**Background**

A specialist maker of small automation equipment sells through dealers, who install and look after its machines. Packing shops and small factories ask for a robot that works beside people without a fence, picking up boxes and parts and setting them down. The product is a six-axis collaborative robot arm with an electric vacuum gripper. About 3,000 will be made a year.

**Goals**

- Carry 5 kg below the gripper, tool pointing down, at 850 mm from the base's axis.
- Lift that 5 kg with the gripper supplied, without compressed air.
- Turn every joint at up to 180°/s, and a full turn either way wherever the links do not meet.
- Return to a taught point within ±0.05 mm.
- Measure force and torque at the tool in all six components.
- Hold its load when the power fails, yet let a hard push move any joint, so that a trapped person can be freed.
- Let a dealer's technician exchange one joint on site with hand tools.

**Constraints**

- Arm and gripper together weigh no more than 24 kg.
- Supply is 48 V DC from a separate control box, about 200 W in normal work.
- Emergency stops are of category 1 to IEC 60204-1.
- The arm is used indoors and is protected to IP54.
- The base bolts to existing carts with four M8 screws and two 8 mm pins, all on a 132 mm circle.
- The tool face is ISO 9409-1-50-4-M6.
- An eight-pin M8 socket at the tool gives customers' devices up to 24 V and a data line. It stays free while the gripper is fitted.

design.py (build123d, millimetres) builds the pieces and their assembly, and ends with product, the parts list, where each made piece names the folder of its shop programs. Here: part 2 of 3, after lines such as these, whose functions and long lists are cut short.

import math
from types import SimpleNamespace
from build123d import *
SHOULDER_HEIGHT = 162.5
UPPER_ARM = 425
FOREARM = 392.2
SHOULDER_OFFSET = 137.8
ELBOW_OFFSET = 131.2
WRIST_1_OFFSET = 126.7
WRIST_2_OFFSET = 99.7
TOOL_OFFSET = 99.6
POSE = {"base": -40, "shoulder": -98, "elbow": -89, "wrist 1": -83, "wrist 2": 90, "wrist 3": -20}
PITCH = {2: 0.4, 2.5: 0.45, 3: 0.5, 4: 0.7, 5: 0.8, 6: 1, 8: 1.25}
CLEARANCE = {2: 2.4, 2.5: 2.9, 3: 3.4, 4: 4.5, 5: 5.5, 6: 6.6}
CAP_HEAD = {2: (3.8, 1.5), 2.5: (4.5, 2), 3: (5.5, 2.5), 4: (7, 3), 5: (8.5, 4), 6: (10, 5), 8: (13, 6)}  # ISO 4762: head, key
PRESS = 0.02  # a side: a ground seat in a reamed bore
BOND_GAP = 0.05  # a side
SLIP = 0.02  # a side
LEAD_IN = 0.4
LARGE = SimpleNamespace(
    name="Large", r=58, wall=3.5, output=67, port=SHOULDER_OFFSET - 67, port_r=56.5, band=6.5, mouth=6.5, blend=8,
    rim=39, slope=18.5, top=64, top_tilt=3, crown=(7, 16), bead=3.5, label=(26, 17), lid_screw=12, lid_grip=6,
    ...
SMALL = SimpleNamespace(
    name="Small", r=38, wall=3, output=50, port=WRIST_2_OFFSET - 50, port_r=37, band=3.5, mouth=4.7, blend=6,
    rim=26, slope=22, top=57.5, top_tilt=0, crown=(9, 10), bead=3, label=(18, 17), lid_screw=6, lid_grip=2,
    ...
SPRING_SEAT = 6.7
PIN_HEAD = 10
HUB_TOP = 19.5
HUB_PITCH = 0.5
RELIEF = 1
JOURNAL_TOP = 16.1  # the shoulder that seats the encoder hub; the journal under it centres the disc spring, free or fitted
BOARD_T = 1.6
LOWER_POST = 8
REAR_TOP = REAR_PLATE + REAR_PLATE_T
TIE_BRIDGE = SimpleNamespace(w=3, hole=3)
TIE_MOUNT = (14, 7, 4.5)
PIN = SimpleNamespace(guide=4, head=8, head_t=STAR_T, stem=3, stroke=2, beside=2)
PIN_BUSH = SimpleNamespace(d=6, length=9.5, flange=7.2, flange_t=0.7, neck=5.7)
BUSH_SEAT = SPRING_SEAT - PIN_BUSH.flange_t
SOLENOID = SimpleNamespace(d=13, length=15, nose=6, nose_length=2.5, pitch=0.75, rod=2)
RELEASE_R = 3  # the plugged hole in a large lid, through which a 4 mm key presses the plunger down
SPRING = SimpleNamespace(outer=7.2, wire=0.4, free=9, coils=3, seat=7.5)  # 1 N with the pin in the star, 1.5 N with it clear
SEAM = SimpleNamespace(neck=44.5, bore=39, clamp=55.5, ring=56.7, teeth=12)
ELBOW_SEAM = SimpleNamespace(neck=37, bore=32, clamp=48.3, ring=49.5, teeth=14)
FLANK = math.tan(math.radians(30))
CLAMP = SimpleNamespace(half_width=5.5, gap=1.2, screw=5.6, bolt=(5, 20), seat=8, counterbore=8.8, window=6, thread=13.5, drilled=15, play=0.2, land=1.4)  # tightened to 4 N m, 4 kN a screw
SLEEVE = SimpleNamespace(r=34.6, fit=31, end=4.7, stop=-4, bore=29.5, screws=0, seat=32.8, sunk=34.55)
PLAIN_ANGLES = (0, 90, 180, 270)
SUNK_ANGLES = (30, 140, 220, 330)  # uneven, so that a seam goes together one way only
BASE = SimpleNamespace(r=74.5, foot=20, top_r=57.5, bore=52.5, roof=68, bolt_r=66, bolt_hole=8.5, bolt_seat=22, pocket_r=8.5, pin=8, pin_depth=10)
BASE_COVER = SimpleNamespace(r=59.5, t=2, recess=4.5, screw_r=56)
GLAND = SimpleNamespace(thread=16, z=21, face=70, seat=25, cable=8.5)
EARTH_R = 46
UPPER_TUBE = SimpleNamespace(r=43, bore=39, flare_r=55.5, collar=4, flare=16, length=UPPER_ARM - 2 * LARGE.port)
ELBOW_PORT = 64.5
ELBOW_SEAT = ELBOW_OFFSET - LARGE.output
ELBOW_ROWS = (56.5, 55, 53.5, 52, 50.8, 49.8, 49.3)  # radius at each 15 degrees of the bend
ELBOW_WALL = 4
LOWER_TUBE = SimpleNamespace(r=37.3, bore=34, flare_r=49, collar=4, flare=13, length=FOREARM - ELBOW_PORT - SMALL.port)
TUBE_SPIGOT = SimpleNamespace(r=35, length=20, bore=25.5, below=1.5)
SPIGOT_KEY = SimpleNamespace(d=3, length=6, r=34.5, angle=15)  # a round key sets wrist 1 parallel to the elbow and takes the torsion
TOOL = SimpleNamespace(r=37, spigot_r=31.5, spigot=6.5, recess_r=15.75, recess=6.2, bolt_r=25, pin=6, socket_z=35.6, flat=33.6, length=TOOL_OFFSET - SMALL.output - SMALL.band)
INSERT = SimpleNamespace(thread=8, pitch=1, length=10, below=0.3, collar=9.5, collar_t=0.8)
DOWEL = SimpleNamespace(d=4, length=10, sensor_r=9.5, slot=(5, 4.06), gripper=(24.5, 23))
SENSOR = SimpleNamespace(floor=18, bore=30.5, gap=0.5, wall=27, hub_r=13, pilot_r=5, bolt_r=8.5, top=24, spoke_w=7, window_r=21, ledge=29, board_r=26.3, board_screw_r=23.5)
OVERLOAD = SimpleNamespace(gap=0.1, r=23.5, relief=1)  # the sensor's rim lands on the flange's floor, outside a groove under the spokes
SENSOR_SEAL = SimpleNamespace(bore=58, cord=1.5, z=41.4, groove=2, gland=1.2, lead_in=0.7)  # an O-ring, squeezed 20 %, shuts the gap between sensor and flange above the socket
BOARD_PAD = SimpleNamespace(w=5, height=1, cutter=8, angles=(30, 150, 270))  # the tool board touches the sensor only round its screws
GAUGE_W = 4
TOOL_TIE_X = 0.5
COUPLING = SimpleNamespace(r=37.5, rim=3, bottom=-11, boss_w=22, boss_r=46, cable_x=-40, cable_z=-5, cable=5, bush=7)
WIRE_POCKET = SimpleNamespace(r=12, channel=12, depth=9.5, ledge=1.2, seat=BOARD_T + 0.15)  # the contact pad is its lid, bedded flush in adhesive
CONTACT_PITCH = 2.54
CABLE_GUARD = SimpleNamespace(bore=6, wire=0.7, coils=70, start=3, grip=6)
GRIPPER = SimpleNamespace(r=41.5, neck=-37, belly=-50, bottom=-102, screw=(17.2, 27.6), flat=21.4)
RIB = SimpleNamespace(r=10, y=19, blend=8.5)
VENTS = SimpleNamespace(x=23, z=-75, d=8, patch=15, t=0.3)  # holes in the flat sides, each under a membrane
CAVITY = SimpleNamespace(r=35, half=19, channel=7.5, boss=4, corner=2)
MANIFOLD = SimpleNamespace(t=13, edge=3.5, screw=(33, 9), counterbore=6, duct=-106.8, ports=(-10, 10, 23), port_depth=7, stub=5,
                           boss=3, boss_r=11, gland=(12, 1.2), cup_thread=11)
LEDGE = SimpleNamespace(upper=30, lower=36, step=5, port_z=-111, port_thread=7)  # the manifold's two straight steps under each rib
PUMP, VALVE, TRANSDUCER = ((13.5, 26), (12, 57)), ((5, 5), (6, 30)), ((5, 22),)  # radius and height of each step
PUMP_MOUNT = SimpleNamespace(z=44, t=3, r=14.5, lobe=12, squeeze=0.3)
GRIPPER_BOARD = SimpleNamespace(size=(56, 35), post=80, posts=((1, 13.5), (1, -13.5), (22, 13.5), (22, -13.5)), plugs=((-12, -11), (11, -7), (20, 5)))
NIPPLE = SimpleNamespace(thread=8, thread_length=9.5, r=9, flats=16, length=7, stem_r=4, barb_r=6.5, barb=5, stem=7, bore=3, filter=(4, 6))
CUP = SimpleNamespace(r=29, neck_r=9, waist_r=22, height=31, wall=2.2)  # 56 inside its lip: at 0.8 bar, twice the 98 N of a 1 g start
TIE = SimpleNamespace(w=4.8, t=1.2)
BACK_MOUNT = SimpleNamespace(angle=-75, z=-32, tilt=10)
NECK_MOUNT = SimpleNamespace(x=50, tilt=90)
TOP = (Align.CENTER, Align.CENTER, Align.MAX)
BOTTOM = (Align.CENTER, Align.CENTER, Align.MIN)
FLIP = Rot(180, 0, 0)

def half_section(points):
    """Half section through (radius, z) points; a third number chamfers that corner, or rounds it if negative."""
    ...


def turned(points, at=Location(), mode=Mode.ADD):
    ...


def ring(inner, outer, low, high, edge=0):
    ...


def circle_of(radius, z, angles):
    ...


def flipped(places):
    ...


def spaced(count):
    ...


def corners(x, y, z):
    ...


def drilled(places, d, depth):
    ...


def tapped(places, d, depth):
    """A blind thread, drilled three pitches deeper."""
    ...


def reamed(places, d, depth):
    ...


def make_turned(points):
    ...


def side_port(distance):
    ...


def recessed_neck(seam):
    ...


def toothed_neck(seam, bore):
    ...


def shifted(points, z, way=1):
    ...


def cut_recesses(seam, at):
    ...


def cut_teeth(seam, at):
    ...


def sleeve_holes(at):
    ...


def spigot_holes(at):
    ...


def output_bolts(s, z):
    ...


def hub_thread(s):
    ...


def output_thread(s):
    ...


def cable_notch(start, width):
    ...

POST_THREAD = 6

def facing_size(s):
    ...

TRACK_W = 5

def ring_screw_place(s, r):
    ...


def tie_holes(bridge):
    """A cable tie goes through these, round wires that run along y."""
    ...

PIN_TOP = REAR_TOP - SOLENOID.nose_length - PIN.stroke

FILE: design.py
def pin_bush_profile():
    bore, r, neck, flange = PIN.guide / 2, PIN_BUSH.d / 2, PIN_BUSH.neck / 2, PIN_BUSH.flange / 2
    return [(bore, 0), (r + PRESS / 2, 0, 0.3), (r + PRESS / 2, BUSH_SEAT - RELIEF), (neck, BUSH_SEAT - RELIEF), (neck, BUSH_SEAT), (flange, BUSH_SEAT),
            (flange, SPRING_SEAT), (r, SPRING_SEAT), (r, PIN_BUSH.length), (bore, PIN_BUSH.length, 0.2)]


def make_pin_bush():
    """Hardened: it guides the raised pin over 7 mm, and ends 2.5 under the star. Its flange keeps it off the windings."""
    return make_turned(pin_bush_profile())


def spring_profile():
    return ring(SPRING.outer / 2 - SPRING.wire, SPRING.outer / 2, 0, PIN_HEAD - SPRING_SEAT)


def make_brake_spring():
    return make_turned(spring_profile())


def solenoid_profile():
    bore, nose = SOLENOID.rod / 2 + 0.03, SOLENOID.nose / 2
    return [(bore, -SOLENOID.nose_length), (nose, -SOLENOID.nose_length, 0.5), (nose, 0), (SOLENOID.d / 2, 0), (SOLENOID.d / 2, SOLENOID.length, 0.5), (bore, SOLENOID.length)]


def plunger_profile():
    low, rod = PIN_TOP - REAR_TOP, SOLENOID.rod / 2
    return [(0, low), (rod, low), (rod, SOLENOID.length), (2.5, SOLENOID.length), (2.5, SOLENOID.length + 1), (0, SOLENOID.length + 1)]


# ---------------------------------------------------------------- base, tubes and elbow

BASE_SEAM = SHOULDER_HEIGHT - LARGE.output
GLAND_PLACE = Pos(0, GLAND.face, GLAND.z) * Rot(-90, 0, 0)
EARTH_PLACE = Pos(-EARTH_R, 0, BASE.roof) * FLIP


def base_profile():
    return [(BASE_COVER.r + 0.3, 0, LEAD_IN), (BASE_COVER.r + 0.3, BASE_COVER.recess), (BASE.bore, BASE_COVER.recess), (BASE.bore, BASE.roof), (SEAM.bore, BASE.roof, 1),
            *shifted(recessed_neck(SEAM), BASE_SEAM), (BASE.top_r, BASE_SEAM - LARGE.band, 0.6), (BASE.r, BASE.foot, -10), (BASE.r, 0, 0.8)]


def base_bolts(z):
    return circle_of(BASE.bolt_r, z, spaced(4))


def cover_screws(z):
    return flipped(circle_of(BASE_COVER.screw_r, z, [a + 22.5 for a in spaced(4)]))


def locating_slot():
    with BuildSketch() as slot:
        with Locations((-BASE.bolt_r, 0)):
            SlotCenterToCenter(2, BASE.pin)
    return slot.sketch


def make_base():
    with BuildPart() as base:
        turned(base_profile())
        with BuildSketch(Plane.XY.offset(BASE.bolt_seat)):
            with Locations(*base_bolts(0)):
                SlotCenterPoint((10, 0), (20, 0), 2 * BASE.pocket_r)
        extrude(amount=BASE_SEAM, mode=Mode.SUBTRACT)
        drilled(base_bolts(BASE.bolt_seat), BASE.bolt_hole, BASE.bolt_seat)
        reamed([Pos(BASE.bolt_r, 0, 0) * FLIP], BASE.pin, BASE.pin_depth)
        extrude(locating_slot(), BASE.pin_depth, mode=Mode.SUBTRACT)
        tapped(cover_screws(BASE_COVER.recess), 3, 6)
        tapped([EARTH_PLACE], 4, 9)
        drilled([GLAND_PLACE * FLIP], GLAND.seat, 10)
        drilled([GLAND_PLACE], GLAND.thread, 20)
        cut_recesses(SEAM, Pos(0, 0, BASE_SEAM))
    return base.part


def make_base_cover():
    with BuildPart() as cover:
        Cylinder(BASE_COVER.r, BASE_COVER.t, align=BOTTOM)
        drilled(cover_screws(0), CLEARANCE[3], BASE_COVER.t)
    return cover.part


def flared_end(tube, seam):
    return [*toothed_neck(seam, tube.bore), (tube.flare_r, LARGE.band, 0.5),
            (tube.flare_r, LARGE.band + tube.collar, -4), (tube.r, LARGE.band + tube.collar + tube.flare, -10)]


def upper_tube_profile():
    end = flared_end(UPPER_TUBE, SEAM)
    return end + shifted(end, UPPER_TUBE.length, -1)[::-1]


def make_upper_tube():
    with BuildPart() as tube:
        turned(upper_tube_profile())
        cut_teeth(SEAM, Location())
        cut_teeth(SEAM, Pos(0, 0, UPPER_TUBE.length) * FLIP)
    return tube.part


def lower_tube_profile():
    end = LOWER_TUBE.length - SMALL.band
    seat = end - TUBE_SPIGOT.below - TUBE_SPIGOT.length
    return [*flared_end(LOWER_TUBE, ELBOW_SEAM), (LOWER_TUBE.r, end, 0.3), (TUBE_SPIGOT.r, end, 0.3), (TUBE_SPIGOT.r, seat), (LOWER_TUBE.bore, seat)]


KEY_PLACE = circle_of(SPIGOT_KEY.r, SMALL.band + TUBE_SPIGOT.below, [SPIGOT_KEY.angle])[0]
TUBE_END = Pos(0, 0, LOWER_TUBE.length) * Rot(0, 180, 0)  # the wrist's seam on the lower tube


def cut_keyway(at, side):
    """Open toward the axis (side -1) or away from it."""
    with BuildSketch(Plane(at * KEY_PLACE).offset(SPIGOT_KEY.length), mode=Mode.PRIVATE) as keyway:
        SlotCenterPoint((side, 0), (2 * side, 0), SPIGOT_KEY.d)
    extrude(keyway.sketch, -SPIGOT_KEY.length - TUBE_SPIGOT.below, mode=Mode.SUBTRACT)


def make_lower_tube():
    with BuildPart() as tube:
        turned(lower_tube_profile())
        cut_keyway(TUBE_END, -1)
        cut_teeth(ELBOW_SEAM, Location())
    return tube.part


def tube_spigot_profile():
    step, seat, spigot = SMALL.band + TUBE_SPIGOT.below, TUBE_SPIGOT.r - BOND_GAP, SLEEVE.fit - 2 * SLIP
    end = step + TUBE_SPIGOT.length
    return [(TUBE_SPIGOT.bore, SLEEVE.stop, LEAD_IN), (spigot, SLEEVE.stop, 0.6), (spigot, step), (seat, step), (seat, end, 0.2),
            (TUBE_SPIGOT.bore + 7, end), (TUBE_SPIGOT.bore + 7, step + 10.5), (TUBE_SPIGOT.bore, step + 3.5)]


def make_tube_spigot():
    with BuildPart() as spigot:
        turned(tube_spigot_profile())
        spigot_holes(Location())
        cut_keyway(Location(), 1)
    return spigot.part


def elbow_bend(inset):
    """The quarter bend from the elbow joint's ring to the lower tube's; inset gives the room inside."""
    reach, rise = ELBOW_PORT - LARGE.band, ELBOW_SEAT - LARGE.band
    sections = []
    for k, r in enumerate(ELBOW_ROWS):
        a = math.radians(15 * k)
        plane = Plane((reach * (1 - math.cos(a)), 0, rise * (1 - math.sin(a))), x_dir=(math.cos(a), 0, math.sin(a)), z_dir=(math.sin(a), 0, -math.cos(a)))
        sections.append(Wire.make_circle(r - inset, plane))
    return Solid.make_loft(sections)


ELBOW_ENDS = ((SEAM, Pos(0, 0, ELBOW_SEAT)), (ELBOW_SEAM, side_port(ELBOW_PORT)))


def elbow_room():
    with BuildPart() as room:
        add(elbow_bend(ELBOW_WALL))
        for seam, at in ELBOW_ENDS:
            split(bisect_by=Plane(at).offset(-LARGE.band - ELBOW_WALL), keep=Keep.BOTTOM)
    return room.part


def make_elbow_piece():
    with BuildPart() as elbow:
        add(elbow_bend(0))
        for seam, at in ELBOW_ENDS:
            drilled([at], 2 * seam.bore, LARGE.band + ELBOW_WALL + 1)
        add(elbow_room(), mode=Mode.SUBTRACT)
        for seam, at in ELBOW_ENDS:
            turned([(seam.bore, -LARGE.band), *recessed_neck(seam)], at)
            cut_recesses(seam, at)
    return elbow.part


# ---------------------------------------------------------------- sensing tool flange

TOOL_SEAM = TOOL_OFFSET - SMALL.output
SOCKET_PLACE = Pos(TOOL.flat, 0, TOOL.socket_z) * Rot(0, 90, 0)
SOCKET_TAIL = 8  # its insulator reaches through the sensor's wall
TOOL_PIN = Pos(TOOL.bolt_r, 0, 0)


def tool_bolts(z):
    return flipped(circle_of(TOOL.bolt_r, z, spaced(4)))


def sensor_bolts(z):
    return circle_of(SENSOR.bolt_r, z, spaced(4))


def sensor_dowels(z):
    return circle_of(DOWEL.sensor_r, z, (0, 180))


def tool_board_screws(z):
    return circle_of(SENSOR.board_screw_r, z, BOARD_PAD.angles)


def tool_flange_profile():
    skirt, throat, lead_in = TOOL.length - 1.2, SENSOR_SEAL.z + SENSOR_SEAL.cord / 2, SENSOR_SEAL.lead_in
    bore = [(SENSOR.bore + lead_in * FLANK, throat + lead_in), (SENSOR.bore, throat), (SENSOR.bore, SENSOR.floor)]
    return [(0, TOOL.recess), (TOOL.recess_r, TOOL.recess), (TOOL.recess_r, 0, 0.8), (TOOL.spigot_r - SLIP, 0, 0.8), (TOOL.spigot_r - SLIP, TOOL.spigot), (TOOL.r, TOOL.spigot, 2),
            (TOOL.r, TOOL.length, 0.3), (SLEEVE.r + 0.4, TOOL.length), (SLEEVE.r + 0.4, skirt), *bore,
            (SENSOR.pilot_r, SENSOR.floor, 0.3), (SENSOR.pilot_r, SENSOR.floor - 2.5), (0, SENSOR.floor - 2.5)]


def socket_flat():
    """The flat under the tool socket and its two slopes, as (x, z)."""
    out, z = TOOL.r + 1, TOOL.socket_z
    return [(out, z - 11.5), (TOOL.flat, z - 6.5, -4.2), (TOOL.flat, z + 6.5, -4.2), (out, z + 11.3)]


def make_tool_flange():
    with BuildPart() as flange:
        turned(tool_flange_profile(), Rot(0, 0, 180))
        turned(ring(SENSOR.hub_r, OVERLOAD.r, SENSOR.floor - OVERLOAD.relief, SENSOR.floor), mode=Mode.SUBTRACT)
        extrude(half_section(socket_flat()), TOOL.r, both=True, mode=Mode.SUBTRACT)
        drilled([SOCKET_PLACE], 8, 5)
        drilled(tool_bolts(0), INSERT.thread, INSERT.length + 2.5)
        drilled(tool_bolts(0), INSERT.thread - INSERT.pitch, INSERT.length + 4.5)
        drilled(tool_bolts(0), INSERT.collar, INSERT.below + INSERT.collar_t)
        reamed([TOOL_PIN * FLIP], TOOL.pin, TOOL.recess)
        tapped(sensor_bolts(SENSOR.floor), 4, 7.2)
        reamed(sensor_dowels(SENSOR.floor), DOWEL.d, DOWEL.length / 2)
    return flange.part


def insert_profile():
    r, collar = INSERT.thread / 2, INSERT.collar / 2 - 0.05
    return [(3, -INSERT.length), (r, -INSERT.length, 0.5), (r, -INSERT.collar_t), (collar, -INSERT.collar_t), (collar, 0, 0.2), (3, 0, 0.6)]


def seal_groove():
    """The radius of its floor, and the heights of its flanks."""
    return SENSOR.bore - SENSOR_SEAL.gland, SENSOR_SEAL.z - SENSOR_SEAL.groove / 2, SENSOR_SEAL.z + SENSOR_SEAL.groove / 2


def sensor_profile():
    outer, rim, pilot = SENSOR.bore - SENSOR.gap, SENSOR.floor + OVERLOAD.gap, SENSOR.pilot_r - SLIP
    root, low, high = seal_groove()
    groove = [(outer, low, 0.1), (root, low), (root, high), (outer, high, 0.1)]
    sleeve = [(outer, -6.5), (SLEEVE.r, -4.2), (SLEEVE.r, SLEEVE.end, 0.3), (SLEEVE.fit, SLEEVE.end, LEAD_IN), (SLEEVE.fit, SLEEVE.stop), (SENSOR.wall, SLEEVE.stop, LEAD_IN)]
    return [(0, SENSOR.floor - 2), (pilot, SENSOR.floor - 2, 0.3), (pilot, SENSOR.floor), (OVERLOAD.r - 1.5, SENSOR.floor), (OVERLOAD.r - 0.5, rim), (outer, rim, 0.6),
            *groove, *shifted(sleeve, TOOL_SEAM), (SENSOR.wall, SENSOR.ledge), (SENSOR.window_r, SENSOR.ledge), (SENSOR.window_r, SENSOR.top, -1), (0, SENSOR.top)]


def sensor_windows():
    with BuildSketch() as windows:
        Circle(SENSOR.window_r - 0.5)
        Circle(SENSOR.hub_r + 0.5, mode=Mode.SUBTRACT)
        for angle in (0, 90):
            Rectangle(2 * SENSOR.wall, SENSOR.spoke_w, rotation=angle, mode=Mode.SUBTRACT)
        fillet(windows.vertices(), 2.3)
    return windows.sketch


def dowel_slots():
    """The pilot centres the hub; the dowels only clock it, in slots that point at the axis."""
    with BuildSketch() as slots:
        with Locations(*sensor_dowels(0)):
            SlotOverall(*DOWEL.slot)
    return slots.sketch


def ledge_cuts():
    """The arcs between the board's pads along which the ledge is cut down: their radius, their span, and the angle at which each begins."""
    r = SENSOR.wall - BOARD_PAD.cutter / 2 - 0.1
    clear = math.degrees(math.asin((BOARD_PAD.w + BOARD_PAD.cutter) / 2 / r))
    return r, 360 / len(BOARD_PAD.angles) - 2 * clear, [angle + clear for angle in BOARD_PAD.angles]


def make_sensor_body():
    r, span, starts = ledge_cuts()
    with BuildPart() as sensor:
        turned(sensor_profile(), Rot(0, 0, 20))
        extrude(sensor_windows(), SENSOR.ledge, mode=Mode.SUBTRACT)
        with BuildSketch(Plane.XY.offset(SENSOR.ledge)):
            for start in starts:
                SlotArc(Edge.make_circle(r, start_angle=start, end_angle=start + span), BOARD_PAD.cutter)
        extrude(amount=-BOARD_PAD.height, mode=Mode.SUBTRACT)
        drilled(sensor_bolts(SENSOR.top), CLEARANCE[4], 7)
        extrude(dowel_slots(), SENSOR.top, mode=Mode.SUBTRACT)
        tapped(tool_board_screws(SENSOR.ledge), 2.5, 5.5)
        drilled([SOCKET_PLACE], 8, 8)
        sleeve_holes(Pos(0, 0, TOOL_SEAM))
    return sensor.part


def make_gauge_foil():
    with BuildPart() as foil:
        with BuildSketch():
            for angle in (0, 90):
                Rectangle(2 * SENSOR.window_r - 3, GAUGE_W, rotation=angle)
        extrude(amount=0.4)
    return foil.part


def make_tool_board():
    with BuildPart() as board:
        with BuildSketch():
            Circle(SENSOR.board_r)
            with Locations(Rot(0, 0, 90)):
                cable_notch(15, 10)
        extrude(amount=BOARD_T)
        drilled(tool_board_screws(BOARD_T), 2.7, BOARD_T)
        drilled(tie_holes(Pos(TOOL_TIE_X, 0, BOARD_T) * Rot(0, 0, 90)), TIE_BRIDGE.hole, BOARD_T)
    return board.part


def tool_socket_profile():
    return [(0, -SOCKET_TAIL), (3, -SOCKET_TAIL, LEAD_IN), (3, -3), (4, -3, LEAD_IN), (4, 0), (4.8, 0), (4.8, 1.5), (4, 1.5), (4, 9, LEAD_IN), (3, 9), (3, 8), (0, 8)]


def socket_cap_profile():
    return [(3.9, 3), (5, 3), (5, 10.5, -2), (0, 10.5), (0, 9), (3.9, 9)]


# ---------------------------------------------------------------- vacuum gripper

MANIFOLD_FOOT = GRIPPER.bottom - MANIFOLD.t
CUP_PORT = MANIFOLD_FOOT - MANIFOLD.boss
COUPLING_SEAT = -4.5
GRIPPER_DOWEL = Pos(*DOWEL.gripper, COUPLING.bottom)  # the contacts meet one way round only
CABLE_PLACE = Pos(COUPLING.cable_x, COUPLING.boss_w / 2, COUPLING.cable_z) * Rot(-90, 0, 0)
CHANNEL_END = COUPLING.cable_x + (WIRE_POCKET.channel - COUPLING.bush) / 2
DUCT_PLACE = Pos(GRIPPER.r, 0, MANIFOLD.duct) * Rot(0, 90, 0)


def coupling_outline():
    with BuildSketch() as outline:
        Circle(COUPLING.r)
        Rectangle(COUPLING.boss_r, COUPLING.boss_w, align=(Align.MAX, Align.CENTER))
        fillet(outline.vertices().group_by(Axis.X)[0], 3)
        fillet(outline.vertices().filter_by(lambda v: abs(math.hypot(v.X, v.Y) - COUPLING.r) < 0.01 and v.X < 0), 6.5)
    return outline.sketch


def wire_pocket_outline(grow=0):
    with BuildSketch() as outline:
        Circle(WIRE_POCKET.r + grow)
        SlotCenterPoint((CHANNEL_END / 2, 0), (CHANNEL_END, 0), WIRE_POCKET.channel + 2 * grow)
        fillet(outline.vertices().filter_by(lambda v: CHANNEL_END / 2 < v.X < 0), 4 - grow)
    return outline.sketch


def make_contact_pad():
    """A board with four gold lands. The cable's cores are soldered into it outside the coupling; then it is bonded on the pocket's ledge."""
    with BuildPart() as pad:
        extrude(wire_pocket_outline(WIRE_POCKET.ledge - 0.15), BOARD_T)
    return pad.part


def cable_bush_profile():
    bore, r, nose, end = COUPLING.cable / 2, COUPLING.bush / 2 - BOND_GAP, CABLE_GUARD.bore / 2 + 0.1, CABLE_GUARD.start + CABLE_GUARD.grip
    return [(bore, -5), (r, -5, LEAD_IN), (r, CABLE_GUARD.start), (nose, CABLE_GUARD.start), (nose, end, 0.3), (bore, end)]


def make_cable_guard():  # its coils are drawn as shallow rings
    """A close-wound spring, turned onto the bush's nose, that keeps the cable from kinking there."""
    bore, wire, coils = CABLE_GUARD.bore / 2, CABLE_GUARD.wire, CABLE_GUARD.coils
    outside = [(bore + wire * (1 if k % 2 else 0.9), k * wire / 2) for k in range(2 * coils + 1)]
    return make_turned([(bore, 0), *outside, (bore, coils * wire)])


def make_coupling():
    with BuildPart() as coupling:
        extrude(Pos(0, 0, COUPLING.bottom) * coupling_outline(), COUPLING.rim - COUPLING.bottom)
        drilled([Pos(0, 0, COUPLING.rim)], 2 * (TOOL.spigot_r + SLIP), COUPLING.rim)  # ISO 9409-1-50-4-M6
        drilled(tool_bolts(COUPLING.bottom), CLEARANCE[6], -COUPLING.bottom)
        drilled(tool_bolts(COUPLING.bottom), 10.5, COUPLING_SEAT - COUPLING.bottom)
        reamed([TOOL_PIN], TOOL.pin, 5)
        reamed([GRIPPER_DOWEL * FLIP], DOWEL.d, DOWEL.length / 2)
        drilled(flipped(corners(*GRIPPER.screw, COUPLING.bottom)), 5, COUPLING.rim - COUPLING.bottom)
        for grow, depth in ((0, WIRE_POCKET.depth), (WIRE_POCKET.ledge, WIRE_POCKET.seat)):
            extrude(Pos(0, 0, COUPLING.bottom) * wire_pocket_outline(grow), depth, mode=Mode.SUBTRACT)
        drilled([CABLE_PLACE * Pos(0, 0, 3)], COUPLING.bush, COUPLING.boss_w / 2 + 2)
    return coupling.part


def side_flats():
    """What is cut away on both sides: down to a flat, with a round rib up its middle."""
    with BuildSketch() as flats:
        with Locations((0, GRIPPER.flat)):
            Rectangle(2 * GRIPPER.r, GRIPPER.r, align=(Align.CENTER, Align.MIN))
        with Locations((0, RIB.y)):
            Circle(RIB.r, mode=Mode.SUBTRACT)
        fillet(flats.vertices().filter_by(lambda v: abs(v.X) < RIB.r), RIB.blend)
        mirror(about=Plane.XZ)
    return flats.sketch


def vent_places():
    return [Rot(0, 0, turn) * Pos(x, -GRIPPER.flat, VENTS.z) * Rot(90, 0, 0) for turn in (0, 180) for x in (-VENTS.x, VENTS.x)]


def gripper_cavity():
    with BuildSketch() as cavity:
        Rectangle(3 * CAVITY.r, 2 * CAVITY.half)
        Circle(CAVITY.r, mode=Mode.INTERSECT)
        SlotCenterToCenter(2 * RIB.y, 2 * CAVITY.channel, rotation=90)
        with Locations(*corners(*MANIFOLD.screw, 0)):
            Circle(CAVITY.boss, mode=Mode.SUBTRACT)
        fillet(cavity.vertices().filter_by(lambda v: abs(v.Y) > 1), CAVITY.corner)
    return cavity.sketch


def gripper_profile():
    return [(0, COUPLING.bottom), (0, GRIPPER.bottom), (GRIPPER.r, GRIPPER.bottom, 0.5), (GRIPPER.r, GRIPPER.belly, -20), (COUPLING.r, GRIPPER.neck), (COUPLING.r, COUPLING.bottom, 0.5)]


def make_gripper_body():
    with BuildPart() as body:
        turned(gripper_profile())
        extrude(gripper_cavity(), GRIPPER.bottom, mode=Mode.SUBTRACT)
        drilled([GRIPPER_DOWEL], DOWEL.d + 0.2, DOWEL.length / 2 + 1)
        extrude(Pos(0, 0, GRIPPER.neck) * side_flats(), GRIPPER.bottom, dir=(0, 0, 1), mode=Mode.SUBTRACT)
        drilled(vent_places(), VENTS.d, GRIPPER.flat - CAVITY.half + 0.5)  # the pump blows out, and the vent valve draws in, through these holes
        drilled(corners(*GRIPPER.screw, COUPLING.bottom), CLEARANCE[5], COUPLING.bottom - GRIPPER.neck)
        tapped(flipped(corners(*MANIFOLD.screw, GRIPPER.bottom)), 3, 8)
    return body.part


def manifold_profile():
    return [(0, GRIPPER.bottom), (0, CUP_PORT), (MANIFOLD.boss_r, CUP_PORT, 0.5), (MANIFOLD.boss_r, MANIFOLD_FOOT), (GRIPPER.r, MANIFOLD_FOOT, MANIFOLD.edge), (GRIPPER.r, GRIPPER.bottom, 0.5)]


MANIFOLD_SEAT = GRIPPER.bottom - 6


def side_ports():
    """For hoses to up to four further cups. They open into the pump's and the valve's bores, and screws with sealant shut them."""
    return [Rot(0, 0, turn) * Pos(x, -LEDGE.lower, LEDGE.port_z) * Rot(90, 0, 0) for turn in (0, 180) for x in MANIFOLD.ports[:2]]


def make_manifold():
    with BuildPart() as manifold:
        turned(manifold_profile(), Rot(0, 0, 180))
        for front, depth in ((LEDGE.upper, LEDGE.step), (LEDGE.lower, MANIFOLD.t)):
            with Locations(*circle_of(front, GRIPPER.bottom, (90, 270))):
                Box(GRIPPER.r, 2 * GRIPPER.r, depth, align=(Align.MIN, Align.CENTER, Align.MAX), mode=Mode.SUBTRACT)
        drilled(corners(*MANIFOLD.screw, GRIPPER.bottom), CLEARANCE[3], MANIFOLD.t)
        drilled(corners(*MANIFOLD.screw, MANIFOLD_SEAT), MANIFOLD.counterbore, MANIFOLD.t)
        tapped(gripper_posts(GRIPPER.bottom), 3, POST_THREAD + 1)
        drilled(side_ports(), 3, LEDGE.port_thread)
        drilled(side_ports()[:2], 3 - PITCH[3], 2 * LEDGE.lower)
        # air duct from the cup to pump, vent valve and pressure sensor
        drilled([DUCT_PLACE], 4.2, GRIPPER.r - MANIFOLD.ports[0])
        drilled([DUCT_PLACE], 5, 7)
        tapped([Pos(x, 0, GRIPPER.bottom) for x in MANIFOLD.ports], 5, MANIFOLD.port_depth)
        for d, depth in (MANIFOLD.gland, (NIPPLE.thread, MANIFOLD.cup_thread), (NIPPLE.thread - 1, MANIFOLD.cup_thread + 2)):
            drilled([Pos(0, 0, CUP_PORT) * FLIP], d, depth)
    return manifold.part


NIPPLE_TIP = -NIPPLE.length - NIPPLE.stem - NIPPLE.barb


def nipple_profile():
    end, bore, (seat, deep) = -NIPPLE.length - NIPPLE.stem, NIPPLE.bore / 2, NIPPLE.filter
    return [(seat / 2, NIPPLE_TIP), (NIPPLE.stem_r - 0.5, NIPPLE_TIP), (NIPPLE.barb_r, end - 0.5), (NIPPLE.barb_r, end), (NIPPLE.stem_r, end), (NIPPLE.stem_r, -NIPPLE.length),
            (NIPPLE.r, -NIPPLE.length, 0.5), (NIPPLE.r, 0, 0.5), (3.2, 0), (3.2, 1.5), (NIPPLE.thread / 2, 1.5), (NIPPLE.thread / 2, NIPPLE.thread_length, 0.6),
            (bore, NIPPLE.thread_length), (bore, NIPPLE_TIP + deep), (seat / 2, NIPPLE_TIP + deep)]


def make_nipple():
    with BuildPart() as nipple:
        turned(nipple_profile())
        with Locations(*circle_of(NIPPLE.flats / 2 + 2, 0, (0, 180))):
            Box(4, 2 * NIPPLE.r, NIPPLE.length, align=TOP, mode=Mode.SUBTRACT)
    return nipple.part


def cup_profile():
    """A bellows cup of one and a half folds, from the end of its neck downward."""
    r, waist, w, lip = CUP.r, CUP.waist_r, CUP.wall, -CUP.height
    return [(NIPPLE.stem_r - 0.2, 0), (CUP.neck_r, 0, -1), (CUP.neck_r + 0.5, -8, -3), (r + 0.8, -18, -1.8), (waist, -24, -0.8), (r, lip + 1), (r, lip), (r - 1, lip),
            (waist - 1.5 * w, -24, -2), (r + 0.8 - 1.5 * w, -18, -0.5), (NIPPLE.barb_r + 1, -9), (NIPPLE.barb_r + 0.3, -NIPPLE.stem), (NIPPLE.stem_r - 0.2, -NIPPLE.stem)]


def make_suction_cup():
    return make_turned(cup_profile())


def ported_unit_profile(steps):
    """A round pneumatic unit on an M5 port; steps: (radius, top) from the manifold upward."""
    points, low = [(0, 2), (1, 2), (1, -MANIFOLD.stub), (2.5, -MANIFOLD.stub, LEAD_IN), (2.5, 0)], 0
    for r, high in steps:
        points, low = points + [(r, low), (r, high)], high
    return points + [(0, low)]

def make_pump_mount():
    """Stretched over the pump's motor; its lobes press on both walls of the body, so that the air port carries no bending."""
    with BuildPart() as mount:
        with BuildSketch() as outline:
            Circle(PUMP_MOUNT.r)
            Rectangle(PUMP_MOUNT.lobe, 2 * (CAVITY.half + PUMP_MOUNT.squeeze))
            fillet(outline.vertices().filter_by(lambda v: abs(v.Y) > 1), 2)
            Circle(PUMP[-1][0] - PUMP_MOUNT.squeeze, mode=Mode.SUBTRACT)
        extrude(amount=PUMP_MOUNT.t)
    return mount.part


def air_port(index):
    return Pos(MANIFOLD.ports[index], 0, GRIPPER.bottom)


def gripper_posts(z):
    return [Pos(x, y, z) for x, y in GRIPPER_BOARD.posts]


def make_gripper_board():
    with BuildPart() as board:
        with BuildSketch():
            RectangleRounded(*GRIPPER_BOARD.size, 3)
        extrude(amount=BOARD_T)
        drilled(gripper_posts(BOARD_T), 3.2, BOARD_T)
    return board.part


def make_contact_block():  # its spring pins stand pressed in by half of their stroke
    with BuildPart() as block:
        Box(10, 4, 5, align=BOTTOM)
        with GridLocations(CONTACT_PITCH, 0, 4, 1):
            Cylinder(0.5, COUPLING.bottom - GRIPPER.bottom - GRIPPER_BOARD.post - BOARD_T, align=BOTTOM)
    return block.part


def make_cable_tie(r):
    """A tie round a tube of radius r and the gripper's cable, which lies on its +x side."""
    cable = r + COUPLING.cable / 2
    with BuildPart() as tie:
        with BuildSketch():
            for grow, mode in ((TIE.t, Mode.ADD), (0, Mode.SUBTRACT)):
                a = math.acos((r - COUPLING.cable / 2) / cable)
                big, small = Vector(math.cos(a), math.sin(a)) * (r + grow), Vector(math.cos(a), math.sin(a)) * (COUPLING.cable / 2 + grow) + Vector(cable, 0)
                with BuildLine():
                    ThreePointArc(big, (-r - grow, 0), (big.X, -big.Y))
                    Line((big.X, -big.Y), (small.X, -small.Y))
                    ThreePointArc((small.X, -small.Y), (cable + COUPLING.cable / 2 + grow, 0), small)
                    Line(small, big)
                make_face(mode=mode)
            with Locations(Rot(0, 0, 16) * Pos(r + 2.7, 0)):
                RectangleRounded(5, 7, 1)
        extrude(amount=TIE.w / 2, both=True)
    return tie.part


# ---------------------------------------------------------------- fasteners

def make_screw(kind, d, length):
    head, key = CAP_HEAD[d]
    shank = [(0, -length), (d / 2, -length, 0.12 * d)]
    outline = {"ISO4762": [(d / 2, 0), (head / 2, 0), (head / 2, d, d / 10), (0, d)],
               "ISO7380": [(d / 2, 0), (0.95 * d, 0), (0.95 * d, 0.1 * d), (0.75 * d, 0.35 * d), (0.45 * d, 0.55 * d), (0, 0.55 * d)],
               "ISO10642": [(d / 2, -0.62 * d), (1.12 * d, 0), (0, 0)],
               "ISO4026": [(d / 2, 0), (0, 0)]}[kind]
    with BuildPart() as screw:
        turned(shank + outline)
        with BuildSketch(Plane.XY.offset(outline[-1][1])):
            RegularPolygon({"ISO4762": key, "ISO4026": d / 2}.get(kind, key - 0.5) / 2, 6, major_radius=False)
        extrude(amount=-0.45 * d, mode=Mode.SUBTRACT)
    return screw.part


def make_standoff(length):
    with BuildPart() as standoff:
        with BuildSketch():
            RegularPolygon(2.5, 6, major_radius=False, rotation=30)
        extrude(amount=length)
        Cylinder(1.5, POST_THREAD, align=TOP)
        drilled([Pos(0, 0, length)], 3, POST_THREAD + 1)
    return standoff.part


def make_gland():
    bore = GLAND.cable / 2
    with BuildPart() as gland:
        turned([(bore, -8), (8, -8, 0.8), (8, 0), (7.6, 0), (7.6, 5.5), (9.5, 5.5), (9.5, 20), (7.6, 25), (bore, 25)])
        for low, high in ((0, 3.5), (7, 17)):
            with BuildSketch(Plane.XY.offset(low)):
                RegularPolygon(9.6, 6, major_radius=False)
                Circle(bore, mode=Mode.SUBTRACT)
            extrude(amount=high - low)
    return gland.part


# ---------------------------------------------------------------- the chain, from the base outward

OUT_1 = Pos(0, 0, SHOULDER_HEIGHT)
JOINT_1 = OUT_1 * Rot(0, 0, POSE["base"] - 90)
OUT_2 = JOINT_1 * side_port(SHOULDER_OFFSET)
JOINT_2 = OUT_2 * Rot(0, 0, POSE["shoulder"] + 90)
JOINT_3 = JOINT_2 * Pos(UPPER_ARM, 0, 0) * Rot(0, 0, 180)
OUT_3 = JOINT_3 * Rot(0, 0, POSE["elbow"] + 180)
ELBOW = OUT_3 * Pos(0, 0, -ELBOW_OFFSET)
JOINT_4 = ELBOW * Pos(FOREARM, 0, 0) * Rot(0, 180, 0)
OUT_4 = JOINT_4 * Rot(0, 0, -POSE["wrist 1"] - 90)
JOINT_5 = OUT_4 * side_port(WRIST_1_OFFSET).inverse()
OUT_5 = JOINT_5 * Rot(0, 0, -POSE["wrist 2"])
JOINT_6 = OUT_5 * side_port(WRIST_2_OFFSET).inverse()
OUT_6 = JOINT_6 * Rot(0, 0, -POSE["wrist 3"] - 180)
TOOL_FACE = OUT_6 * Pos(0, 0, -TOOL_OFFSET)
JOINTS = (JOINT_1, JOINT_2, JOINT_3, JOINT_4, JOINT_5, JOINT_6)
OUTPUTS = (OUT_1, OUT_2, OUT_3, OUT_4, OUT_5, OUT_6)
SIZES = (LARGE,) * 3 + (SMALL,) * 3
SEAMS = (Pos(0, 0, BASE_SEAM), JOINT_1 * side_port(LARGE.port), JOINT_2 * side_port(LARGE.port), JOINT_3 * side_port(LARGE.port), ELBOW * Pos(0, 0, ELBOW_SEAT))
LOWER_SEAM = ELBOW * side_port(ELBOW_PORT)
WRIST_SEAMS = (JOINT_4 * side_port(SMALL.port), *(out * Pos(0, 0, -SMALL.output) for out in OUTPUTS[3:]))
TUBE_TIE = ELBOW * Pos(184, 0, 0) * Rot(0, 90, 0) * Rot(0, 0, 60)
ARM_TIE = JOINT_2 * Pos(112, 0, 0) * Rot(0, 90, 0) * Rot(0, 0, -20)
# one tie mount on the wall of each tube, a finger's length inside its far end
TUBE_MOUNTS = [seam * Pos(math.sqrt(tube.bore ** 2 - TIE_MOUNT[1] ** 2 / 4), 0, tube.length - 55) * Rot(0, -90, 0) for seam, tube in ((SEAMS[2], UPPER_TUBE), (LOWER_SEAM, LOWER_TUBE))]
# and two outside, for the gripper's cable: on the back of wrist 3's housing and under the neck of wrist 2's
WRIST_MOUNTS = [JOINT_6 * Rot(0, 0, BACK_MOUNT.angle) * Pos(SMALL.r, 0, BACK_MOUNT.z) * Rot(0, 90, BACK_MOUNT.tilt),
                JOINT_5 * Pos(NECK_MOUNT.x, SMALL.port_r, 0) * Rot(-90, 0, NECK_MOUNT.tilt)]


def on_housings(s, *places):
    return [joint * place for joint, size in zip(JOINTS, SIZES) if size is s for place in places or [Location()]]


def on_outputs(s, *places):
    return [output * place for output, size in zip(OUTPUTS, SIZES) if size is s for place in places or [Location()]]


def on_plates(s, *places):
    return on_housings(s, *[Pos(0, 0, s.plate) * place for place in places or [Location()]])


def up(z):
    return Pos(0, 0, z)


def copies(piece, places):
    return [place * piece for place in places]


def within(frames, places):
    return [frame * place for frame in frames for place in places]


def point(frame, x=0, y=0, z=0):
    return [round(v, 4) for v in (frame * Pos(x, y, z)).position]


def way(frame, x=0, y=0, z=1):
    return [round(v, 7) for v in (frame * Pos(x, y, z)).position - frame.position]


def names(piece, count, group=0):
    return [f"{piece}-{group * count + k + 1}" for k in range(count)]


# ---------------------------------------------------------------- what the pieces are

GREY, BLUE, BRIGHT, BLACK = "#74736f paint", "#9cc3d9 plastic", "aluminium", "#161617 paint"
CAST, BAR, STRONG, STEEL = "aluminium A356", "aluminium 6061-T6", "aluminium 7075-T6", "alloy steel 42CrMo4"  # castings and forgings are aged to T6 before they are machined
# Every screw, standoff and solenoid nose has a precoated thread lock; the M5 air threads have sealant.


def made(name, material, finish, **more):
    return {name: {"folder": name.lower().replace(" ", "_"), "material": material, "finish": finish, **more}}


def bought(name, sold_as, **more):
    return {name: {"bought": sold_as, **more}}


def threads(places, d, length, male=False, pitch=None):
    return [{"male": male, "d": d, "pitch": pitch or PITCH[d], "from": point(p), "to": point(p, z=-length)} for p in places]


def standoff(name, length, material="brass C360", finish="nickel", grams_a_mm=0.18):
    return bought(name, f"hexagon standoff M3x{length}, male and female", material=material, finish=finish, grams=round(grams_a_mm * length, 1),
                  threads=threads([up(0)], 3, POST_THREAD, True) + threads([up(length)], 3, POST_THREAD + 1))


def module_pieces(s):
    n, large = s.name, s is LARGE
    pick = lambda a, b: a if large else b
    gear = f"strain wave reducer, high-torque hat type, size {pick(25, 14)}, 200 and 202 teeth, {pick('140 Nm mean, 369', '14 Nm mean, 70')} Nm momentary"
    roller = f"sealed crossed roller bearing, {2 * s.gear_r} mm, for a size {pick(25, 14)} gear"
    motor = f"frameless servo motor {pick('85 x 20, 48 V 520 W, 1.6 Nm at 10.5 A rated, 5 Nm peak', '50 x 10, 48 V 100 W, 0.3 Nm at 2 A rated, 1 Nm peak')}, 3100 rpm"
    ball, rear = f"BEARING {pick(6805, 6803)}", f"flanged ball bearing {pick('F6704', 'F6701')}"
    steel, washer = {"material": "bearing steel 100Cr6", "finish": "steel"}, {"material": "spring steel", "finish": "blackened steel", "flexible": True}
    ring_r = s.track_r + TRACK_W / 2
    return {
        **made(f"{n} lid", "PC-ABS", BLUE),
        **made(f"{n} lid gasket", "foam", "black rubber"),
        **made(f"{n} wear ring", "acetal (POM)", "light grey plastic"),
        **made(f"{n} output flange", pick(STEEL, STRONG), pick("steel", BRIGHT)),
        **made(f"{n} hollow shaft", "steel C45", "steel"),
        **made(f"{n} rotor shaft", STEEL, "steel", threads=threads([up(s.plate + HUB_TOP)], hub_thread(s), HUB_TOP - JOURNAL_TOP - RELIEF, True, HUB_PITCH)),
        **made(f"{n} heat plate", BAR, BRIGHT),
        **made(f"{n} friction collar", "phosphor bronze", "bronze"),
        **made(f"{n} thrust washer", "phosphor bronze", "bronze"),
        **made(f"{n} grease wall", BAR, BRIGHT),
        **made(f"{n} brake star", "steel C45", "blackened steel"),
        **made(f"{n} encoder hub", BAR, BRIGHT, threads=threads([up(HUB_TOP)], hub_thread(s), HUB_TOP - JOURNAL_TOP, pitch=HUB_PITCH)),
        **made(f"{n} thermal pad", "silicone", "#c9a0a8 plastic"),
        **made(f"{n} drive board", "FR4", "green plastic"),
        **made(f"{n} rear plate", "aluminium 5052-H32", BRIGHT),
        **bought(f"{n} wave generator", gear, grams=pick(130, 20), **steel),
        **bought(f"{n} flexspline", gear, grams=pick(95, 40), material=STEEL, finish="steel"),
        **bought(f"{n} circular spline", gear, grams=pick(190, 48), material="ductile iron", finish="blackened steel"),
        **bought(f"{n} roller outer ring", roller, grams=pick(460, 125), **steel),
        **bought(f"{n} roller inner ring", roller, grams=pick(430, 120), **steel,
                 threads=threads(output_bolts(s, s.flange_face + s.spline_w), s.output_bolt[0], output_thread(s))),
        **bought(f"{n} stator", motor, grams=pick(520, 115), material="copper", finish="copper"),  # copper wound on laminated iron
        **bought(f"{n} rotor", motor, grams=pick(275, 28), material="electrical steel M270-35A", finish="nickel"),
        **bought(f"{n} motor bearing inner", ball),
        **bought(f"{n} motor bearing outer", ball),
        **bought(f"{n} rear bearing inner", rear, grams=pick(2.5, 1.3), **steel),
        **bought(f"{n} rear bearing outer", rear, grams=pick(4, 2), **steel),
        **bought(f"{n} lip seal", f"thin-section rotary shaft seal {2 * s.flange_r}x{2 * s.seal_r}x{s.seal_w} NBR", material="rubber NBR", finish="black rubber", grams=pick(16, 7)),
        **bought(f"{n} motor seal", "low-friction rotary shaft seal %dx%dx%d NBR" % s.motor_seal, material="rubber NBR", finish="black rubber", grams=pick(3, 2)),
        **bought(f"{n} disc spring", "disc spring washer %gx%gx%g, %g high" % s.disc_spring + f", {pick(430, 85)} N", grams=pick(1.9, 0.6), **washer),
        **bought(f"{n} clutch shim", "shim ring DIN 988 %gx%gx%g" % s.shim, material="spring steel", finish="steel", grams=pick(1.1, 0.4)),
        **bought(f"{n} snap ring", f"circlip without lugs for a {s.bearing[1]} mm bore", grams=pick(1.8, 1.2), **washer),
        **bought(f"{n} preload washer", f"wave spring washer for a {s.bearing[1]} mm bearing seat, {pick(40, 25)} N", grams=pick(0.5, 0.3), **washer),
        **bought(f"{n} wire bush", f"flanged edge bush for a {s.cable_bore} mm tube", material="PA6", finish="white plastic", grams=pick(0.2, 0.1)),
        **bought(f"{n} board spacer", "ISO7089 M3"),
        **bought(f"{n} motor encoder ring", f"multipole magnet ring {2 * ring_r:g} mm", finish="black plastic", grams=pick(5, 3)),
        **bought(f"{n} output encoder ring", f"absolute coded magnet ring {2 * ring_r:g} mm on a steel hub", finish="blackened steel", grams=pick(32, 18),
                 threads=threads([ring_screw_place(s, ring_r)], 2, ring_r - s.rear_bearing[0] / 2)),
        **bought(f"{n} gear screw", "ISO4762 M%dx%d" % s.gear_bolt),
        **bought(f"{n} output screw", "ISO4762 M%dx%d" % s.output_bolt),
        **bought(f"{n} plate screw", "ISO4762 M%dx%d" % s.plate_bolt),
        **bought(f"{n} lid screw", f"ISO7380 M3x{s.lid_screw}", finish="zinc steel"),
        **standoff(f"{n} board standoff", LOWER_POST),
        **standoff(f"{n} lid standoff", s.upper_post)}


def all_pieces():
    solenoid, port_thread = f"cone-pole push solenoid 13 mm, 115 ohm: 2 N over {PIN.stroke} mm on a 48 V pulse, held at 1.25 W", threads([up(0)], 5, MANIFOLD.stub, True)
    return {
        **made("Base", BAR, BRIGHT),
        **made("Base cover", "aluminium 5052-H32", BRIGHT),
        **made("Large housing", CAST, GREY),
        **made("Wrist housing", CAST, GREY),
        **made("Long wrist housing", CAST, GREY),
        **made("Elbow piece", CAST, GREY),
        **made("Upper tube", BAR, BRIGHT),
        **made("Lower tube", BAR, BRIGHT),
        **made("Tube spigot", BAR, BRIGHT),
        **made("Clamp half", STRONG, BRIGHT),
        **made("Elbow clamp half", STRONG, BRIGHT),
        **made("Flat ring", "rubber NBR", "black rubber"),
        **made("Elbow flat ring", "rubber NBR", "black rubber"),
        **made("Wrist flat ring", "rubber NBR", "black rubber"),
        **made("Foam seal", "foam", "dark grey plastic"),
        **made("Elbow foam seal", "foam", "dark grey plastic"),
        **module_pieces(LARGE),
        **module_pieces(SMALL),
        **made("Brake pin", STEEL, "steel"),
        **made("Pin bush", "bearing steel 100Cr6", "steel"),
        **made("Brake spring", "spring steel", "steel"),
        **made("Tool flange", BAR, BRIGHT, threads=threads(tool_bolts(0), INSERT.thread, INSERT.length + 2.5, pitch=INSERT.pitch)),
        **made("Sensor body", STRONG, BRIGHT),
        **made("Tool board", "FR4", "green plastic"),
        **made("Coupling", BAR, BLACK),
        **made("Contact pad", "FR4", "black plastic"),
        **made("Gripper body", "aluminium 6063-T6", BLACK),
        **made("Manifold", BAR, BLACK, threads=threads([up(CUP_PORT) * FLIP], NIPPLE.thread, MANIFOLD.cup_thread, pitch=1)),
        **made("Nipple", BAR, BRIGHT, threads=threads([up(NIPPLE.thread_length)], NIPPLE.thread, NIPPLE.thread_length - 1.5, True, 1)),
        **made("Suction cup", "silicone", "#0f6fcf plastic"),
        **made("Gripper board", "FR4", "green plastic"),
        **made("Pump mount", "rubber NBR", "black rubber"),
        **bought("Large friction facing", "slip clutch friction ring %gx%gx%g, resin-bonded with graphite, friction 0.15 to 0.25 dry on hardened steel" % facing_size(LARGE),
                 material="phenolic laminate", finish="dark grey plastic", grams=0.4),
        **bought("Solenoid", solenoid, finish="zinc steel", grams=13, threads=threads([up(0)], SOLENOID.nose, SOLENOID.nose_length, True, SOLENOID.pitch)),
        **bought("Solenoid plunger", solenoid, finish="steel", grams=0.6),
        **bought("Release plug", f"rubber plug for a {2 * RELEASE_R} mm hole in a 2 mm wall", material="rubber NBR", finish="black rubber", grams=0.2),
        **bought("Tie mount", "self-adhesive mount for a 2.5 mm cable tie", material="PA6", finish="white plastic", grams=0.3),
        **bought("Encoder reader", "off-axis magnetic encoder chip, SPI, 3.3 V", finish="black plastic", grams=0.1),
        **bought("Encoder set screw", "ISO4026 M2x4"),
        **bought("Clamp screw", "ISO4762 M%dx%d" % CLAMP.bolt),
        **bought("Wrist screw", "ISO7380 M3x6"),
        **bought("Wrist sunk screw", "ISO10642 M3x8"),
        **bought("Cover screw", "ISO7380 M3x6"),
        **bought("Earth screw", "ISO4762 M4x8"),
        **bought("Earth washer", "ISO7089 M4"),
        **bought("Cable gland", "cable gland M16x1.5 for 8.5 mm", material="PA6", finish="black plastic", grams=7, threads=threads([up(0)], GLAND.thread, 8, True, 1.5)),
        **bought("Sensor screw", "ISO4762 M4x12"),
        **bought("Sensor O-ring", f"ORING {SENSOR_SEAL.bore}x{SENSOR_SEAL.cord}"),
        **bought("Gauge foil", "strain gauge foil, six full bridges of 1 kohm, 3.3 V", finish="#b5651d plastic", grams=0.2),  # single gauges on a flexible circuit, drawn as one foil
        **bought("Tool board screw", "ISO4762 M2.5x6"),
        **bought("Tool socket", "M8 panel connector, 8 pins, 30 V 1.5 A, with leads", finish="nickel", grams=4, threads=threads([up(0)], 8, 3, True, 0.5)),
        **bought("Socket cap", "push-on dust cap for M8", material="TPE", finish="light grey plastic", grams=0.4),
        **bought("Tool pin", "ISO2338 6x10"),
        **bought("Thread insert", "thin-wall thread insert with collar, M6 in M8x1, 10 long, precoated", material="stainless steel 303", finish="steel", grams=1.8,
                 threads=threads([up(-INSERT.collar_t)], INSERT.thread, INSERT.length - INSERT.collar_t, True, INSERT.pitch) + threads([up(0)], 6, INSERT.length)),
        **bought("Dowel", "ISO2338 4x10"),
        **bought("Spigot key", f"ISO2338 {SPIGOT_KEY.d}x{SPIGOT_KEY.length}"),
        **bought("Coupling screw", "ISO4762 M6x12"),
        **bought("Cable guard", "close-wound bend guard for a 5 mm cable", material="stainless steel 304", finish="steel", flexible=True, grams=4.5),
        **bought("Cable bush", "strain relief grommet for a 5 mm cable", material="rubber NBR", finish="black rubber", grams=0.3),
        **bought("Contact block", "spring pin connector, 4 poles, 2 A", finish="gold", grams=0.6),
        **bought("Gripper screw", "ISO4762 M5x35", finish="zinc steel"),
        **bought("Manifold screw", "ISO4762 M3x12", finish="zinc steel"),
        **bought("Duct plug", "ISO4026 M5x5"),
        **bought("Port screw", "ISO7380 M3x6", finish="zinc steel"),
        **bought("Vacuum pump", "diaphragm vacuum pump 27 mm, 24 V 8 W, M5 inlet", finish="zinc steel", grams=75, threads=port_thread),
        **bought("Vent valve", "2/2 solenoid valve 12 mm, 24 V 1 W, M5 port", finish="brass", grams=18, threads=port_thread),
        **bought("Pressure sensor", "pressure transducer -1 to 0 bar, 3.3 V, M5 port", finish="steel", grams=8, threads=port_thread),
        **bought("Nipple O-ring", "ORING 9x1.5"),
        **bought("Inlet filter", "open-cell filter plug 4.5 x 6", material="foam", finish="white plastic", grams=0.1),
        **bought("Vent membrane", f"self-adhesive water-repellent PTFE vent membrane {VENTS.patch} mm, high air flow", finish="white plastic", grams=0.1),
        **standoff("Gripper standoff", GRIPPER_BOARD.post, BAR, BRIGHT, 0.06),
        **bought("Forearm tie", "cable tie 4.8 x 300", material="PA6", finish="#e6e2d3 plastic", flexible=True, grams=1.8),
        **bought("Upper arm tie", "cable tie 4.8 x 360", material="PA6", finish="#d9dadb plastic", flexible=True, grams=2)}


# ---------------------------------------------------------------- bodies, joints and order of assembly

LINKS = ("foot", "shoulder link", "upper arm", "forearm", "wrist link 1", "wrist link 2", "tool")
HOUSINGS = ("Large housing-1", "Large housing-2", "Large housing-3", "Wrist housing-1", "Long wrist housing-1", "Wrist housing-2")
CLAMP_HALVES = names("Clamp half", 10) + names("Elbow clamp half", 2)
FOAM_SEALS = names("Foam seal", 10) + names("Elbow foam seal", 2)
HOUSING_LINK = (1, 2, 2, 3, 4, 5)
OUTPUT_LINK = (0, 1, 3, 4, 5, 6)
COUNTED = (1, 1, 1, -1, -1, -1)  # the controller's angles count about each module's z, or against it


def one(k, piece):
    """The copy of a module's piece in joint k."""
    return f"{SIZES[k].name} {piece}-{k % 3 + 1}"


def several(k, piece, count):
    return names(f"{SIZES[k].name} {piece}", count, k % 3)


def facings(k):
    """The lower and the upper friction facing of joint k; a wrist's clutch has none."""
    return several(k, "friction facing", 2) if SIZES[k].facing_t else []


def release_plug(k):
    """The plug in the lid of joint k; a wrist's lid has none."""
    return [f"Release plug-{k + 1}"] if SIZES[k] is LARGE else []


def put(what, frame, x=0, y=0, z=0, travel=60):
    return {"put": [what] if isinstance(what, str) else what, "from": way(frame, x, y, z), "travel": travel}


def group(name, first, *steps):
    return {"group": name, "steps": [{"put": [first]}, *steps]}


def module_steps(k):
    s, axis, joint, count = SIZES[k], list(POSE)[k], JOINTS[k], len(SIZES[k].post_angles)
    front = lambda what: put(what, joint, z=-1, travel=150)
    back = lambda what: put(what, joint, z=1, travel=90)
    own = lambda *pieces: [one(k, piece) for piece in pieces]
    front_bearing, back_bearing = map(list, zip(several(k, "motor bearing inner", 2), several(k, "motor bearing outer", 2)))
    readers = names("Encoder reader", 2, k)
    return group(
        f"{axis} module", HOUSINGS[k], front(own("stator")),
        group(f"{axis} heat plate", one(k, "heat plate"), back(f"Pin bush-{k + 1}"), front(back_bearing), front(own("snap ring"))), back(f"@{axis} heat plate"), back(several(k, "plate screw", 4)),
        group(f"{axis} motor shaft", one(k, "rotor shaft"), back(own("rotor"))), front(f"@{axis} motor shaft"),
        # the collar is pressed on while the shaft's bare front end stands on an anvil, so that no ball carries the force
        back(own("friction collar")),
        group(f"{axis} grease wall", one(k, "grease wall"), front(own("motor seal"))), front(f"@{axis} grease wall"),
        # both splines are meshed while they are round; the wave generator comes last, from the toothed end
        front(own("flexspline")), front(own("roller outer ring", "roller inner ring")), front(several(k, "gear screw", s.bolts)),
        front(own("circular spline")), front(own("wave generator")), front(front_bearing),
        group(f"{axis} output", one(k, "output flange"), front(own("hollow shaft")), back(own("preload washer"))),
        front(f"@{axis} output"), front(several(k, "output screw", s.bolts)),
        front(own("lip seal")), front(own("wear ring")),
        back(f"Brake spring-{k + 1}"), back(f"Brake pin-{k + 1}"),
        *[back(name) for name in facings(k)[:1] + own("brake star") + facings(k)[1:]],
        *[back(own(piece)) for piece in ("thrust washer", "clutch shim", "disc spring", "encoder hub", "motor encoder ring", "thermal pad")], back(several(k, "board spacer", count)),
        group(f"{axis} board", one(k, "drive board"), front(readers[0]), back(readers[1])), back(f"@{axis} board"), back(several(k, "board standoff", count)),
        back(own("output encoder ring")), put(f"Encoder set screw-{k + 1}", joint * ring_screw_place(s, 0), z=1),
        group(f"{axis} rear support", one(k, "rear plate"), back(own("rear bearing inner", "rear bearing outer"))), back(f"@{axis} rear support"), back(several(k, "lid standoff", count)),
        back(own("wire bush")), back([f"Solenoid-{k + 1}", f"Solenoid plunger-{k + 1}"]))


def clamp_steps(index):
    seam, steps = (*SEAMS, LOWER_SEAM)[index], []
    for k, side in ((2 * index, 1), (2 * index + 1, -1)):
        steps += [group(f"clamp {k + 1}", CLAMP_HALVES[k], put(FOAM_SEALS[k], seam, y=-side)), put(f"@clamp {k + 1}", seam, y=side)]
    return steps + [put(screw, seam, y=side) for screw, side in zip(names("Clamp screw", 2, index), (1, -1))]


def wrist_steps(index):
    return [put(name, WRIST_SEAMS[index] * Rot(0, 0, a), x=1, travel=12)
            for piece, angles in (("Wrist sunk screw", SUNK_ANGLES), ("Wrist screw", PLAIN_ANGLES)) for name, a in zip(names(piece, 4, index), angles)]


def assembly_order():
    floor, face = Location(), TOOL_FACE
    order = [
        {"put": ["Base-1"]}, put("Cable gland-1", floor, y=1),
        module_steps(0), put("@base module", floor, z=1), *clamp_steps(0), put("Earth washer-1", floor, z=-1, travel=90), put("Earth screw-1", floor, z=-1, travel=90),
        module_steps(1), put("@shoulder module", SEAMS[1], z=1), *clamp_steps(1),
        group("upper tube", "Upper tube-1", put("Tie mount-1", SEAMS[2], z=1, travel=90)), put("@upper tube", SEAMS[2], z=1), *clamp_steps(2),
        module_steps(2), put("@elbow module", SEAMS[3], z=-1), *clamp_steps(3),
        put("Elbow piece-1", SEAMS[4], z=-1), *clamp_steps(4),
        group("forearm tube", "Lower tube-1", *[put(name, LOWER_SEAM, z=1, travel=90) for name in ("Tie mount-2", "Tube spigot-1", "Spigot key-1")]),
        put("@forearm tube", LOWER_SEAM, z=1), *clamp_steps(5)]
    for k in (3, 4, 5):
        order += [module_steps(k), put(f"@{list(POSE)[k]} module", WRIST_SEAMS[k - 3], z=-1), *wrist_steps(k - 3)]
    order += [
        group("sensing flange", "Tool flange-1", put(names("Thread insert", 4), face, z=-1), put(names("Dowel", 2), face, z=1),
              group("sensor", "Sensor body-1", put("Sensor O-ring-1", face, z=-1)), put("@sensor", face, z=1), put("Gauge foil-1", face, z=1), put(names("Sensor screw", 4), face, z=1),
              put("Tool board-1", face, z=1), put(names("Tool board screw", 3), face, z=1), put("Tool socket-1", face, x=1), put("Socket cap-1", face, x=1)),
        put("@sensing flange", face, z=-1), *wrist_steps(3),
        # each flat ring is slipped over its limb before the seam closes, and stretched into its groove here
        *[{"put": [name], "in_place": "threaded"} for name in (*names("Flat ring", 5), "Elbow flat ring-1", *names("Wrist flat ring", 4))],
        put("Base cover-1", floor, z=-1), put(names("Cover screw", 4), floor, z=-1)]
    for k, joint in enumerate(JOINTS):
        order += [group(f"lid {k + 1}", one(k, "lid"), put(one(k, "lid gasket"), joint, z=-1), *[put(plug, joint, z=1) for plug in release_plug(k)]), put(f"@lid {k + 1}", joint, z=1),
                  put(several(k, "lid screw", len(SIZES[k].post_angles)), joint, z=1)]
    return order + [
        put("Tool pin-1", face, z=-1), group("tool coupling", "Coupling-1", put("Cable bush-1", face, y=1), put("Cable guard-1", face, y=1),
                                             put("Contact pad-1", face, z=-1), put("Dowel-3", face, z=-1)),
        put("@tool coupling", face, z=-1), put(names("Coupling screw", 4), face, z=-1),
        group("gripper body", "Gripper body-1", put(names("Vent membrane", 2), face, y=-1), put(names("Vent membrane", 2, 1), face, y=1)),
        put("@gripper body", face, z=-1), put(names("Gripper screw", 4), face, z=-1, travel=120),
        group("vacuum unit", "Manifold-1", put("Duct plug-1", face, x=1), put(names("Port screw", 2), face, y=-1), put(names("Port screw", 2, 1), face, y=1),
              *[put(f"{piece}-1", face, z=1) for piece in ("Vent valve", "Pressure sensor", "Vacuum pump")], put(names("Gripper standoff", 4), face, z=1), put("Pump mount-1", face, z=1),
              group("gripper electronics", "Gripper board-1", put("Contact block-1", face, z=1)), put("@gripper electronics", face, z=1), put(names("Cover screw", 4, 1), face, z=1),
              *[put(f"{piece}-1", face, z=-1) for piece in ("Nipple O-ring", "Nipple", "Inlet filter", "Suction cup")]),
        put("@vacuum unit", face, z=-1, travel=120), put(names("Manifold screw", 4), face, z=-1),
        *[put(name, place, z=1) for name, place in zip(names("Tie mount", 2, 1), WRIST_MOUNTS)],
        {"put": ["Forearm tie-1"], "in_place": "tied"}, {"put": ["Upper arm tie-1"], "in_place": "tied"}]


def wrist_seam(index):
    return [f"Wrist flat ring-{index + 1}", *names("Wrist screw", 4, index), *names("Wrist sunk screw", 4, index)]


def clamped_seam(index):
    pair = slice(2 * index, 2 * index + 2)
    return [(*names("Flat ring", 5), "Elbow flat ring-1")[index], *CLAMP_HALVES[pair], *FOAM_SEALS[pair], *names("Clamp screw", 2, index)]
